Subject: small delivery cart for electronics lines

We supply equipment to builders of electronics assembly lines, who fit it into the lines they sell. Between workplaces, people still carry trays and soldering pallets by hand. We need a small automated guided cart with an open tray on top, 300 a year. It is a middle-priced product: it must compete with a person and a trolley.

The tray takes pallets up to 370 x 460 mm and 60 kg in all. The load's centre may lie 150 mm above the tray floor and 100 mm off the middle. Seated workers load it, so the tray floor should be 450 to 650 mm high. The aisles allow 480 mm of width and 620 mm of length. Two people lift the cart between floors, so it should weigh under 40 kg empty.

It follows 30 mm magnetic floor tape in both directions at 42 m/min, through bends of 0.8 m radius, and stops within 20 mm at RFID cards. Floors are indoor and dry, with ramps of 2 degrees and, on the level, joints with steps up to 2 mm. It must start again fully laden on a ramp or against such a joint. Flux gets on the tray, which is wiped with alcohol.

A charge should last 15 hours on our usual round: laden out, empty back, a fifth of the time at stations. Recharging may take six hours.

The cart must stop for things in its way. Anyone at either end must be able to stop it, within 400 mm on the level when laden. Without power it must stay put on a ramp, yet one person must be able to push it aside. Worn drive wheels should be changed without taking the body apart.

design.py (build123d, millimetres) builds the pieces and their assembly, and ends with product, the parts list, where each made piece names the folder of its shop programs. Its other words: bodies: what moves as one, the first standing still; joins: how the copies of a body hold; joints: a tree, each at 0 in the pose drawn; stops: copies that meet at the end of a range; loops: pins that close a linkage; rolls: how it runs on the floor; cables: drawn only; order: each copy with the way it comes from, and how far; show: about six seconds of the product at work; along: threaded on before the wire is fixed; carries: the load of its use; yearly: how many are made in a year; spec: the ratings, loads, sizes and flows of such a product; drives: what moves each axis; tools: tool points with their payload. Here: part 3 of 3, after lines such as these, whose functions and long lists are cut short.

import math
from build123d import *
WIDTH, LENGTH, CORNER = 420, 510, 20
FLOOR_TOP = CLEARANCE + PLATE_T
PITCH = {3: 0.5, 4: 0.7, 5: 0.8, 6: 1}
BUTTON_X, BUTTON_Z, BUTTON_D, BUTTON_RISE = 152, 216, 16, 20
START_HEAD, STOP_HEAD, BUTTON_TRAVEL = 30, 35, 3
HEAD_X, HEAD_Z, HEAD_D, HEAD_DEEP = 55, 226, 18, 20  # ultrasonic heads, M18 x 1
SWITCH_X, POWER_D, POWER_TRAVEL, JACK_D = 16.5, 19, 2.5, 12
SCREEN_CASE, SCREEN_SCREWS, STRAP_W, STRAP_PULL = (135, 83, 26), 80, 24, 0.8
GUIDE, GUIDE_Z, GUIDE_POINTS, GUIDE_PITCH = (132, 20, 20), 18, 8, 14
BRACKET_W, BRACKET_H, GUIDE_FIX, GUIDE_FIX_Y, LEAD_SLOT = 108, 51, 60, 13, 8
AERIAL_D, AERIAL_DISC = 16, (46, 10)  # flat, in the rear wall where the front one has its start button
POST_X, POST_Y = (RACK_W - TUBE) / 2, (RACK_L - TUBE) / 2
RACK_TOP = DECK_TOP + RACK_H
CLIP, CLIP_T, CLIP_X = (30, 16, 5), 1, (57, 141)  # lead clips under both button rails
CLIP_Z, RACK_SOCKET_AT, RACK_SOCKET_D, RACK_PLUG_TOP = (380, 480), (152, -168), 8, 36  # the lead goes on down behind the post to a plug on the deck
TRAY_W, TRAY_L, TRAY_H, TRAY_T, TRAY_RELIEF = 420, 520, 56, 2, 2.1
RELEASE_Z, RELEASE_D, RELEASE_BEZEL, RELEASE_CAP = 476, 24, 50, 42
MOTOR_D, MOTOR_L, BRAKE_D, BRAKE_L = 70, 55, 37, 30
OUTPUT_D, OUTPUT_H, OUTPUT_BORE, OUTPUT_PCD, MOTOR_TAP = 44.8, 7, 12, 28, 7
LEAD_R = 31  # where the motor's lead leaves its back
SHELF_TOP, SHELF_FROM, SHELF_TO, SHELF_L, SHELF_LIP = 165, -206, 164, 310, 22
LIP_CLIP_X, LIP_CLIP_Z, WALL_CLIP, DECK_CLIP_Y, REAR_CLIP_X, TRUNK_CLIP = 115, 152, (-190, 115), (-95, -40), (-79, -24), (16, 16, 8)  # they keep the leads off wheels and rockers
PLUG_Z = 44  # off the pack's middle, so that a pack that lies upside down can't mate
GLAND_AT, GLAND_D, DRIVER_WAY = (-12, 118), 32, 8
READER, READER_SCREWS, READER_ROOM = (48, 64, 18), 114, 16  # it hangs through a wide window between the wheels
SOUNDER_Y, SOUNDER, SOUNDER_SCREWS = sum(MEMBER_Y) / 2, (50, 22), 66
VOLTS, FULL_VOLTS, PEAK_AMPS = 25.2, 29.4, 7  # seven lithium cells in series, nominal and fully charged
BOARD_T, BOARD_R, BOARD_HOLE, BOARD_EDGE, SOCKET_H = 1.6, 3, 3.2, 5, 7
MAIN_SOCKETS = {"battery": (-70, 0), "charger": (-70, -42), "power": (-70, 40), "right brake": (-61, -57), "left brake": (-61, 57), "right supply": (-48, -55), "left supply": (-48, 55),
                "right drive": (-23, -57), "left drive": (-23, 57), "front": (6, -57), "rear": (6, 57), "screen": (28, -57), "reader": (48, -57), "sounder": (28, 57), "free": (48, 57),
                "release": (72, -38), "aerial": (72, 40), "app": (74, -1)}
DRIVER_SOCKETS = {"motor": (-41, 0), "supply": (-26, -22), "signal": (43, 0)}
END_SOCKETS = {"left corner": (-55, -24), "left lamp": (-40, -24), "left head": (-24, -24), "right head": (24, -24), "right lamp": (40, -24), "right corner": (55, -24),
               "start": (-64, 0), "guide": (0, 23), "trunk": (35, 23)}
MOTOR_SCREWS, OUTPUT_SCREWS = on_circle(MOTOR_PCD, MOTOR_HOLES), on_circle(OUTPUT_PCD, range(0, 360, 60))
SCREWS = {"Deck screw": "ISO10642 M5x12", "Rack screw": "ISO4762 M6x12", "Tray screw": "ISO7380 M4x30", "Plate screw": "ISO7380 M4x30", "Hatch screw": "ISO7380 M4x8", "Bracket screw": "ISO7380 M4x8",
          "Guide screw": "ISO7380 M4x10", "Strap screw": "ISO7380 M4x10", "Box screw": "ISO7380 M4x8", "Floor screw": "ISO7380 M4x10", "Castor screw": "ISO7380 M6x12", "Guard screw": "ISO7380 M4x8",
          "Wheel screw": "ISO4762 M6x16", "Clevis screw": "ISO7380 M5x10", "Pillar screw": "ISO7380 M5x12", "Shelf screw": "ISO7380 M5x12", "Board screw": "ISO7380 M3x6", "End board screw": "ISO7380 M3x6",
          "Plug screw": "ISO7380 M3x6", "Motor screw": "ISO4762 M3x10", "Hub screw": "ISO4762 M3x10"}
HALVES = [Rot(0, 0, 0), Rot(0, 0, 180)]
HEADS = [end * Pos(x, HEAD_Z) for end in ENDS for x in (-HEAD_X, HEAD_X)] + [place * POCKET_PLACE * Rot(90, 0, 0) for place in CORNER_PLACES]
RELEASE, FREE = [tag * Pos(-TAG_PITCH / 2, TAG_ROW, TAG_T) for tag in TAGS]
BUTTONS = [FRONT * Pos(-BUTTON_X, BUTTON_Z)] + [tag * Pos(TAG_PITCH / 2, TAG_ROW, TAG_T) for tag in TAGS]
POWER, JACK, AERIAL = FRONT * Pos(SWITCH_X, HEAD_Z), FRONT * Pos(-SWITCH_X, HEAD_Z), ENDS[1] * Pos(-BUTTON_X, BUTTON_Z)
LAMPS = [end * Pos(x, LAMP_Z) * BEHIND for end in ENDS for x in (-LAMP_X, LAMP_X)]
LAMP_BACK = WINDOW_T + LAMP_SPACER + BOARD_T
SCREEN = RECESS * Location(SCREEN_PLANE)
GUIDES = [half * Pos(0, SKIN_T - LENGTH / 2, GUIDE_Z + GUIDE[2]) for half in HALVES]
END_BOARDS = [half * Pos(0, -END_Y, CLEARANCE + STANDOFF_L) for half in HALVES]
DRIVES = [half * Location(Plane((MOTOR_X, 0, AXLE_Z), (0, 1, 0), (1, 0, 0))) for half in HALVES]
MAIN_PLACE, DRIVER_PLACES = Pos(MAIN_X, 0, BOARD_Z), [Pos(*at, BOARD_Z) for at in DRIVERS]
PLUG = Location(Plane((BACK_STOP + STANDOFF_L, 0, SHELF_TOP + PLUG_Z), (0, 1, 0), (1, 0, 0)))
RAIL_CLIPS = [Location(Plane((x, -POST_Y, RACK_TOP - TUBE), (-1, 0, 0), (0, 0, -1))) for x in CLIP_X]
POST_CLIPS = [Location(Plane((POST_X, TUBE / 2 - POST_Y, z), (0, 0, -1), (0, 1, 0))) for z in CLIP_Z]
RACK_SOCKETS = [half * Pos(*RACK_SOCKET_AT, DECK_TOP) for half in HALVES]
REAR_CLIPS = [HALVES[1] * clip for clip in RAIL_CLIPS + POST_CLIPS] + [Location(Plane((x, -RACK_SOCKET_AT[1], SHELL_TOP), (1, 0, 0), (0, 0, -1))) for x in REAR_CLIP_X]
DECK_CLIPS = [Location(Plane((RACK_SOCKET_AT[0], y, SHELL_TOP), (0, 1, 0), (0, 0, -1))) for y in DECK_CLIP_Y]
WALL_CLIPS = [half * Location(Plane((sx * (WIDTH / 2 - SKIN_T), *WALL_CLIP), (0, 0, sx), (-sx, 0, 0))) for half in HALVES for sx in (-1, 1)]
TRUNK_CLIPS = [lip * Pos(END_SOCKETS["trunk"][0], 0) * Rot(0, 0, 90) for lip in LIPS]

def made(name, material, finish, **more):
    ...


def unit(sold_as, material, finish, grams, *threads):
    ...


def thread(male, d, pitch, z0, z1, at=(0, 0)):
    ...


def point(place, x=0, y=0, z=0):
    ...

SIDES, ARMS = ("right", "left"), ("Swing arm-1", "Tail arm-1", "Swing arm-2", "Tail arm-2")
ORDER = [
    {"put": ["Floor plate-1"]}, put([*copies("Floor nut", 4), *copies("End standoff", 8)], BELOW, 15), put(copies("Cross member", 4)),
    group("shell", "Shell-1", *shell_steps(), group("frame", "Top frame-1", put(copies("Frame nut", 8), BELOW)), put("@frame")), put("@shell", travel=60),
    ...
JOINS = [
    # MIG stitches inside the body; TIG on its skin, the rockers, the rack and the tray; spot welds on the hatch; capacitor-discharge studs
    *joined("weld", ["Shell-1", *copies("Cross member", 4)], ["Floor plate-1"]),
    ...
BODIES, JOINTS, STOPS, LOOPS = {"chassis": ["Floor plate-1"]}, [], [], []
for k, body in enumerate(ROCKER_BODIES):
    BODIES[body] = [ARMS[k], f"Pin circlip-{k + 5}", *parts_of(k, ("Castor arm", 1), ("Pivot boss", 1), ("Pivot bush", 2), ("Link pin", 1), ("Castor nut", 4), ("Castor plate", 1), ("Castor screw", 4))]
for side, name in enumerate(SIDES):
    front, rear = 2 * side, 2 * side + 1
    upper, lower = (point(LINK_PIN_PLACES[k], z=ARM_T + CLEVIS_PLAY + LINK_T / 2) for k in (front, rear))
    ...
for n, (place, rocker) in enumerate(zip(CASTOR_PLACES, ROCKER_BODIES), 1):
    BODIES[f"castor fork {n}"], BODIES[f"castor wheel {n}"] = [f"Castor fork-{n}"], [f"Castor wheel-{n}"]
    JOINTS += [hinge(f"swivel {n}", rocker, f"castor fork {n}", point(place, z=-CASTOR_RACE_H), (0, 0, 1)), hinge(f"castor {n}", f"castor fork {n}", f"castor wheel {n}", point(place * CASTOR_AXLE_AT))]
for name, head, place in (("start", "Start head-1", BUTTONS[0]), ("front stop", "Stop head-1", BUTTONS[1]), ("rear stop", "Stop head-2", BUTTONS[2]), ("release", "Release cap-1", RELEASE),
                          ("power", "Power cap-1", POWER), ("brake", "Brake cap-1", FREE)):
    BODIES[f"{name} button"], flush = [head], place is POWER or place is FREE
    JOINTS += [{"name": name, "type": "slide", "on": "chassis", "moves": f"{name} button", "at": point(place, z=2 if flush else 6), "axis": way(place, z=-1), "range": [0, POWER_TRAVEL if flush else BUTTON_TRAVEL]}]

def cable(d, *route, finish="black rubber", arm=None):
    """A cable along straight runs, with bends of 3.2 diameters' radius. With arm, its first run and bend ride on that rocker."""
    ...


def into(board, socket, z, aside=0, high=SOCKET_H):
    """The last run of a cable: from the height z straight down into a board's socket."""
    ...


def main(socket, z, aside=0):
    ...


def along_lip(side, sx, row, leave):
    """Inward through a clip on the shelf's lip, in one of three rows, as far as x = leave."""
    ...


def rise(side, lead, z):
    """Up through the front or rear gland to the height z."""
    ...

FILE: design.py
# Supply rails
#   VBAT  25.2 V from the battery, 15 A fuse; charged from the front socket (10 A) at 5 A through two diodes and a 7.5 A fuse
#   VLOG  25.2 V through the power button, 2 A fuse: screen, reader, sounder, end boards, heads, guide sensors, lamps, stop loop
#   RUN   25.2 V, 0.5 A, from VLOG through both emergency stops and a switch that the controller can close only while the charging socket is empty.
#         It alone feeds relay K1's coil, the precharge resistor, the brakes, and the drivers' 12 V, 5 V and 3.3 V: a stop button
#         blocks the bridges, closes the brakes and opens K1 without any controller, and a welded K1 drives nothing.
#   VDRV  25.2 V through K1 and a 7.5 A fuse to each driver board, 7 A at most, clamped there by a suppressor diode
#   BRAKE 25.2 V, 0.27 A, from RUN, chopped to half once the brakes are lifted; or from VBAT while the brake button is held; a 0.5 A fuse in each.
#         VLOG blocks the button's feed without any controller, so with the power on a stop button always closes the brakes.
#         The controller reads that button too, and doesn't drive while it is stuck or its lead is shorted.
#   +5V   1 A from the main board's step-down converter; +3V3 0.5 A from its regulator: controller, radio and app modules
# Loads
#   motors and their Hall sensors: driver board, motor socket, 8-core lead; brakes: main board, one 2-core lead each
#   driver boards: main board, a 2-core supply lead and a 5-core lead with the bus and RUN, both pin for pin
#   ultrasonic heads, guide sensor, lamps, start button: end board, one lead each; end board to main board: 5-core trunk
#   screen, reader, sounder, power button: main board, one lead each; aerial: one lead to each radio module
#   stop, release and brake buttons: one 4-core lead at each end of the rack; it ends in a plug on the deck, whose socket has a lead to the main board
# Mean draw: sensors, screen, lamps and boards 14.5 W; while it runs, brakes 1.7 W and motors 26 W laden or 10 W empty.
# Laden out, empty back and a fifth of the time at stations make 30 W, or 16 hours; always laden and running, 12 hours.
# Each lead ends in a keyed plug, clips hold those that pass a wheel or rocker, and leads that run side by side are tied together; plugs and ties aren't drawn
CABLES = [
    *[cable(3.5, point(PLUG, y, 0, 4), *main("battery", SHELF_TOP + PLUG_Z, y), finish=colour) for y, colour in ((-2.5, "red rubber"), (2.5, "black rubber"))],
    cable(4, point(JACK, z=-18.5), (-SWITCH_X, -120, HEAD_Z), *main("charger", HEAD_Z), finish="red rubber"),
    cable(4, point(POWER, z=-37), (SWITCH_X, -180, HEAD_Z), (SWITCH_X, -130, 235), *main("power", 235)),
    cable(4, point(SCREEN, 55, 30, -SCREEN_CASE[2]), point(SCREEN, 55, 30, -SCREEN_CASE[2] - 26), (60, -176, 213), *main("screen", 213), finish="grey rubber"),
    cable(4, (0, -READER[1] / 3, GUIDE_Z + READER[2]), (0, -READER[1] / 3, 60), *rise(0, "reader", 206), (30, -135, 206), *main("reader", 206), finish="grey rubber"),
    cable(3, (0, SOUNDER_Y, FLOOR_TOP + SOUNDER[1]), (0, SOUNDER_Y, 75), *rise(1, "sounder", 206), (30, 135, 206), *main("sounder", 206)),
    cable(2.8, point(AERIAL, 2.5, 0, -12), point(AERIAL, 2.5, 0, -45), *main("aerial", BUTTON_Z)),
    cable(1.8, point(AERIAL, -2.5, 0, -12), point(AERIAL, -2.5, 0, -45), *into(MAIN_PLACE, MAIN_SOCKETS["app"], BUTTON_Z, high=2.5)),
    cable(2.8, point(RACK_SOCKETS[1], z=-11), point(RACK_SOCKETS[1], z=-28), (28 - RACK_SOCKET_AT[0], -RACK_SOCKET_AT[1], 222), point(REAR_CLIPS[4], -CLIP[0], 0, CLIP[2] / 2), point(REAR_CLIPS[5], CLIP[0], 0, CLIP[2] / 2),
          (100, -RACK_SOCKET_AT[1], BUTTON_Z), *main("free", BUTTON_Z)),
    cable(2.8, point(RACK_SOCKETS[0], z=-11), (*RACK_SOCKET_AT, 222), (RACK_SOCKET_AT[0], -140, 222), point(DECK_CLIPS[0], -CLIP[0], 0, CLIP[2] / 2), point(DECK_CLIPS[1], CLIP[0], 0, CLIP[2] / 2),
          (140, 50, 228), (105, 50, 228), (105, -20, 228), *main("release", 228)),  # with a loop over the main board, to lift the deck and unplug it
    cable(3, point(BUTTONS[0], z=-34), point(BUTTONS[0], z=-58), *along_lip(0, -1, 2, 78), *into(END_BOARDS[0], END_SOCKETS["start"], 145)),
]

for side, (half, board, drive, driver, name) in enumerate(zip(HALVES, END_BOARDS, DRIVES, DRIVER_PLACES, SIDES)):
    for k, (sx, hand) in enumerate(((-1, "left"), (1, "right"))):
        head, corner, lamp = HEADS[2 * side + k], HEADS[4 + 2 * side + k], LAMPS[2 * side + k]
        clip = [point(WALL_CLIPS[2 * side + k], sx * up, 0, CLIP[2] / 2) for up in (-0.7 * CLIP[0], CLIP[0])]
        CABLES += [cable(2.8, point(head, z=-HEAD_DEEP), point(head, z=-HEAD_DEEP - 24), *into(board, END_SOCKETS[f"{hand} head"], 198)),
                   cable(2.8, point(corner, z=-HEAD_DEEP), point(corner, z=-HEAD_DEEP - 10), *clip, *along_lip(side, sx, 0, 94), *into(board, END_SOCKETS[f"{hand} corner"], 125)),
                   cable(3, point(lamp, z=LAMP_BACK + SOCKET_H), point(lamp, z=LAMP_BACK + 28), *along_lip(side, sx, 1, 86), *into(board, END_SOCKETS[f"{hand} lamp"], 135))]
    beside, back = ((RELEASE, -40), (FREE, -37))[side]  # the button next to this end's stop
    trunk = [*into(board, END_SOCKETS["trunk"], 85)[::-1], *[point(TRUNK_CLIPS[side], z - LIP_CLIP_Z, 0, TRUNK_CLIP[2] / 2) for z in (120, 222)]]
    CABLES += [
        cable(4, point(GUIDES[side], 0, GUIDE_FIX_Y), point(GUIDES[side], 0, GUIDE_FIX_Y, 42), *into(board, END_SOCKETS["guide"], 80), finish="grey rubber"),
        cable(2, point(BUTTONS[side + 1], z=-34), point(BUTTONS[side + 1], z=-52), point(beside, 0, -5, -52), point(beside, 0, -5, back), finish="red rubber"),
        cable(2.8, point(beside, 0, 5, back), point(beside, 0, 5, -54), point(half, 10, -176, 510), point(half * RAIL_CLIPS[0], CLIP[0], 6, CLIP[2] / 2), point(half * RAIL_CLIPS[1], -CLIP[0] / 3, 6, CLIP[2] / 2),
              point(half, POST_X - 14, -184, 524), point(half * POST_CLIPS[1], -CLIP[0], 0, CLIP[2] / 2), point(half * POST_CLIPS[0], CLIP[0], 0, CLIP[2] / 2),
              point(RACK_SOCKETS[side], z=RACK_PLUG_TOP + 16), point(RACK_SOCKETS[side], z=RACK_PLUG_TOP)),
        cable(6, *trunk, *main(("front", "rear")[side], 222), finish="grey rubber"),
        cable(6, point(drive, 0, LEAD_R, -MOTOR_L), point(drive, 0, LEAD_R, -MOTOR_L - 26), point(half, 25, -60, 95), *rise(side, "motor", 215), *into(driver, DRIVER_SOCKETS["motor"], 215), arm=f"{name} arm"),
        cable(3, point(drive, -BRAKE_D / 2, 0, -70), point(drive, -BRAKE_D / 2 - 22, 0, -70), point(half, 30, -85, 85), *rise(side, "brake", 198), *main(f"{name} brake", 198), arm=f"{name} arm"),
        cable(4, *main(f"{name} supply", 200)[::-1], *into(driver, DRIVER_SOCKETS["supply"], 200), finish="red rubber"),
        cable(4, *main(f"{name} drive", 199)[::-1], *into(driver, DRIVER_SOCKETS["signal"], 199), finish="grey rubber"),
    ]

WHITE, BLACK, ZINC, ALUMINIUM = "#eef1f2 paint", "#14181d paint", "zinc steel", "aluminium"
GEAR_MOTOR = "brushless gear motor 70 mm, 24 V 60 W, cycloidal gearbox 22.8:1, 2.5 N m at 125 rpm, output bearing 500 N radial, Hall sensors, spring brake 0.1 N m 3 W"
WHEEL = "polyurethane drive wheel 125 x 40, steel centre, bore 40, four holes on 54, 150 kg"
BATTERY_PLUG = "floating blind-mate battery connector, 2 poles, polarised, 30 A"
CASTOR = "swivel castor, top plate 60 x 60, 50 x 20 polyurethane, 50 kg"
START, STOP = "mushroom push button 16 mm, 30 mm head, momentary, 1 NO", "emergency stop button 16 mm, 35 mm head, twist release, 1 NC, 5 A"
POWER_BUTTON, BRAKE_BUTTON = "panel push button 19 mm, latching, flush, 5 A, lit 12 V", "panel push button 19 mm, momentary, flush, 5 A"
RELEASE_BUTTON, TOUCH_SCREEN = "dome push button 24 mm, 50 mm bezel, momentary, 1 NO", "touch screen 5 inch, 24 V 3 W, RS-232"

product = {
    "name": "Compact magnetic-tape delivery AGV",
    "yearly": 300,
    "pieces": {
        **{k: v for name in ("Floor plate", "Top frame", "Cross member", "Hatch stiffener") for k, v in made(name, "mild steel S235", WHITE).items()},
        **{k: v for name in ("Shell", "Screen recess", "Recess cheek", "Pocket wall", "Pocket cap", "Handhold", "Handhold end", "Hatch lug", "Hatch") for k, v in made(name, "steel DC01", WHITE).items()},
        **{k: v for name in ("Post", "Lower cross rail", "Lower side rail", "Upper side rail", "Button rail") for k, v in made(name, "mild steel S235", BLACK).items()},
        **{k: v for name in ("Swing arm", "Tail arm", "Castor arm", "Pivot boss", "Clevis") for k, v in made(name, "mild steel S235", ZINC).items()},
        **made("Deck", "aluminium 5052-H32", "#55555b paint"), **made("Button plate", "aluminium 5052-H32", BLACK), **made("Brake plate", "aluminium 5052-H32", BLACK), **made("Crush sleeve", "aluminium 6061-T6", ALUMINIUM),
        **made("Tray", "stainless steel 304", "stainless steel"), **made("Tray corner", "stainless steel 304", "stainless steel"),
        **made("Guide bracket", "steel DC01", ZINC), **made("Screen strap", "steel DC01", ZINC),
        **made("Lamp window", "acrylic", "#7df0b4 plastic"), **made("Hatch pad", "foam", "black foam"), **made("Battery buffer", "rubber NR", "black rubber"),
        **made("Pivot pin", "steel C45", "blackened steel"), **made("Wheel hub", "aluminium 6061-T6", ALUMINIUM), **made("Pillar", "aluminium 6061-T6", ALUMINIUM),
        **made("Link pin", "steel C45", "blackened steel"), **made("Link", "acetal (POM)", "white plastic"),
        **made("Shelf", "aluminium 5052-H32", ALUMINIUM), **made("Battery box", "aluminium 5052-H32", ALUMINIUM), **made("Wheel guard", "aluminium 5052-H32", ALUMINIUM),
        **{k: v for name in ("Main board", "Driver board", "End board", "Lamp board") for k, v in made(name, "FR4", "green").items()},
        "Gear motor": unit(GEAR_MOTOR, "aluminium", "black paint", 1020, *[thread(False, 3, PITCH[3], 0, -MOTOR_TAP, p) for p in MOTOR_SCREWS]),
        "Gear motor output": unit(GEAR_MOTOR, "steel", "steel", 120, *[thread(False, 3, PITCH[3], OUTPUT_H, OUTPUT_H - MOTOR_TAP, p) for p in OUTPUT_SCREWS]),
        "Wheel centre": unit(WHEEL, "steel", ZINC, 830), "Wheel tread": unit(WHEEL, "polyurethane", "#d9a21b rubber", 128),
        "Castor plate": unit(CASTOR, ZINC, ZINC, 86), "Castor fork": unit(CASTOR, ZINC, ZINC, 93), "Castor wheel": unit(CASTOR, "polyurethane", "#d9c21b rubber", 36),
        "Battery": unit("lithium-ion battery pack 25.2 V 20 Ah with protection board, thermistor and recessed handle", "ABS", "#2456a8 plastic", 3100),
        "Battery plug": unit(BATTERY_PLUG, "PA6", "#e0b020 plastic", 14), "Plug grommet": unit(BATTERY_PLUG, "rubber", "black rubber", 0.9),
        "Plug washer": unit("large washer M3, 3.2 x 12 x 1", "mild steel S235", ZINC, 0.8),
        "Screen": unit(TOUCH_SCREEN, "ABS", "black plastic", 260, *[thread(False, 4, PITCH[4], -SCREEN_CASE[2], 9 - SCREEN_CASE[2], (x, 0)) for x in (-SCREEN_SCREWS / 2, SCREEN_SCREWS / 2)]),
        "Screen glass": unit(TOUCH_SCREEN, "glass", "#2358a6 plastic", 20),
        "Guide sensor": unit("magnetic guide sensor, 8 points, 24 V 1 W, RS-485", "ABS", "#3f8f78 plastic", 90, *[thread(False, 4, PITCH[4], 0, -9, (x, GUIDE_FIX_Y)) for x in (-GUIDE_FIX / 2, GUIDE_FIX / 2)]),
        "Card reader": unit("RFID reader 13.56 MHz, 24 V 1 W, RS-485", "ABS", "black plastic", 70), "Sounder": unit("music sounder 24 V 2 W", "ABS", "black plastic", 45),
        "Ultrasonic head": unit("ultrasonic sensor M18, 24 V 0.3 W, NPN output", "PBT", "#15141c plastic", 22, thread(True, HEAD_D, 1, 0, -HEAD_DEEP)),
        "Head nut": unit("panel nut M18 x 1", "PBT", "black plastic", 1, thread(False, HEAD_D, 1, 0, 4)),
        "Start button": unit(START, "PA6", "chrome", 12, thread(True, BUTTON_D, 1, 0, -12)), "Start head": unit(START, "PA6", "#25a85a plastic", 6),
        "Stop button": unit(STOP, "PA6", "chrome", 12, thread(True, BUTTON_D, 1, 0, -12)), "Stop head": unit(STOP, "PA6", "#b51f2e plastic", 8),
        "Button nut": unit("panel nut M16 x 1", "brass", "nickel", 4, thread(False, BUTTON_D, 1, 0, 4)),
        "Power button": unit(POWER_BUTTON, "stainless steel 304", "stainless steel", 21.6, thread(True, POWER_D, 1, 0, -16)), "Power cap": unit(POWER_BUTTON, "stainless steel 304", "stainless steel", 3.6),
        "Power nut": unit("panel nut M19 x 1", "brass", "nickel", 4, thread(False, POWER_D, 1, 0, 3)),
        "Brake button": unit(BRAKE_BUTTON, "stainless steel 304", "stainless steel", 21.6, thread(True, POWER_D, 1, 0, -16)), "Brake cap": unit(BRAKE_BUTTON, "stainless steel 304", "stainless steel", 3.6),
        "Brake nut": unit("panel nut M19 x 1", "brass", "nickel", 4, thread(False, POWER_D, 1, 0, 3)),
        "Charging socket": unit("DC barrel socket, panel 5.5 x 2.5, M12, 30 V 10 A, with break contact", "PA6", "black plastic", 3, thread(True, JACK_D, 1, 0, -14)),
        "Socket nut": unit("panel nut M12 x 1", "brass", "nickel", 2, thread(False, JACK_D, 1, 0, 4)),
        "Aerial": unit("flat disc aerial 46 mm, 433 MHz and 2.4 GHz, two leads, M16 stud", "ABS", "black plastic", 40, thread(True, AERIAL_D, 1, 0, -12)),
        "Aerial nut": unit("panel nut M16 x 1", "brass", "nickel", 4, thread(False, AERIAL_D, 1, 0, 4)),
        "Release button": unit(RELEASE_BUTTON, "ABS", "black plastic", 25, thread(True, RELEASE_D, 1.5, 0, -24)), "Release cap": unit(RELEASE_BUTTON, "PC", "#14a23c plastic", 8),
        "Release nut": unit("panel nut M24 x 1.5", "PA6", "black plastic", 3, thread(False, RELEASE_D, 1.5, 0, 6)),
        "Rack socket": unit("circular connector M8, panel socket, 4 pins, keyed, 30 V 3 A", "brass", "nickel", 6, thread(True, RACK_SOCKET_D, 1, 0, -11), thread(True, RACK_SOCKET_D, 1, 3, 11)),
        "Rack socket nut": unit("panel nut M8 x 1", "brass", "nickel", 1.4, thread(False, RACK_SOCKET_D, 1, 0, 3)),
        "Rack plug": unit("circular connector M8, moulded cable plug, 4 contacts, keyed, 30 V 3 A", "TPU", "black plastic", 6, thread(False, RACK_SOCKET_D, 1, 5, 11)),
        "Lead clip": unit("self-adhesive flat cable clip 30 x 16 x 5, nylon", "pa6", "natural white nylon", 1.2),
        "Trunk clip": unit("self-adhesive cable clip 16 x 16 x 8, for 6 mm, nylon", "pa6", "natural white nylon", 0.7),
        "Pin circlip": unit("shaft circlip DIN 471 10 x 1, groove 9.6 x 1.1", "spring steel", "blackened spring steel", 0.4),
        "Pivot bush": unit("flanged plain bush 10 x 12 x 10, flange 18, plastic", "filled pa6 with solid lubricant", "dark grey plastic", 0.7),
        "Weld stud": unit("weld stud M3 x 16, ISO 13918 PT, steel 4.8, copper plated", "mild steel S235", "copper plated steel", 0.8, thread(True, 3, PITCH[3], 2, 16)),
        "Lamp spacer": unit("round spacer M4 x 5, bore 4.3, outside 8, nylon", "pa6", "natural white nylon", 0.2),
        "Gland": unit("split cable gland M32 x 1.5, insert for four leads", "PA6", "black plastic", 24, thread(True, GLAND_D, 1.5, 0, -10)),
        "Gland nut": unit("split lock nut M32 x 1.5", "PA6", "black plastic", 5, thread(False, GLAND_D, 1.5, 0, 6)),
        **{name: {"bought": size, "finish": "stainless steel" if name == "Tray screw" else "blackened steel" if name in ("Deck screw", "Rack screw", "Plate screw", "Motor screw", "Hub screw", "Wheel screw") else ZINC} for name, size in SCREWS.items()},
        **{f"{name} nut": {"bought": f"CLINCH M{d}"} for name, d in (("Lug", 4), ("Floor", 4), ("Bracket", 4), ("Shelf", 4), ("Frame", 5), ("Clevis", 5), ("Castor", 6), ("Deck", 6))},
        **{f"{name} standoff": {"bought": "STANDOFF M3x10"} for name in ("End", "Shelf", "Plug")},
        "Lamp nut": {"bought": "ISO10511 M3"}, "Plate nut": {"bought": "ISO10511 M4"}, "Tray nut": {"bought": "ISO10511 M4"},
    },
    "bodies": BODIES,
    "joins": JOINS,
    "joints": JOINTS,
    "stops": STOPS,
    "loops": LOOPS,
    "rolls": {"along": [0, -1, 0], "wheels": [["right wheel", "Wheel tread-1"], ["left wheel", "Wheel tread-2"], *[[f"castor {n}", f"Castor wheel-{n}"] for n in range(1, 5)]]},
    # Peak is the drivers' current limit of 7 A; 642 degrees a second is 42 m/min.
    "drives": [{"joint": f"{name} wheel", "by": [f"Gear motor-{n}", f"Gear motor output-{n}"], "rated": 2.5, "peak": 5, "speed": 642, "brake": True} for n, name in enumerate(SIDES, 1)],
    "tools": [{"on": "Tray-1", "at": [0, 0, RACK_TOP + TRAY_T], "payload_kg": 60}],
    "carries": [{"on": ["Tray-1"], "newtons": 590}],
    "cables": CABLES,
    "order": ORDER,
    "show": [{"move": {"start": BUTTON_TRAVEL}, "seconds": 0.25}, {"move": {"start": 0}, "seconds": 0.25}, {"light": True, "seconds": 0.2}, {"move": {"roll": 700}, "seconds": 2},
             {"move": {"release": BUTTON_TRAVEL}, "seconds": 0.3}, {"move": {"release": 0}, "seconds": 0.3},
             {"move": {"roll": 620, **{f"swivel {n}": 180 for n in range(1, 5)}}, "seconds": 0.8}, {"move": {"roll": 0}, "seconds": 1.8}],
    "spec": {"size": [WIDTH, LENGTH + BUTTON_RISE + AERIAL_DISC[1], RACK_TOP + TRAY_H], "grams": 35000, "volts": VOLTS, "watts": 33, "run_hours": 15},
}
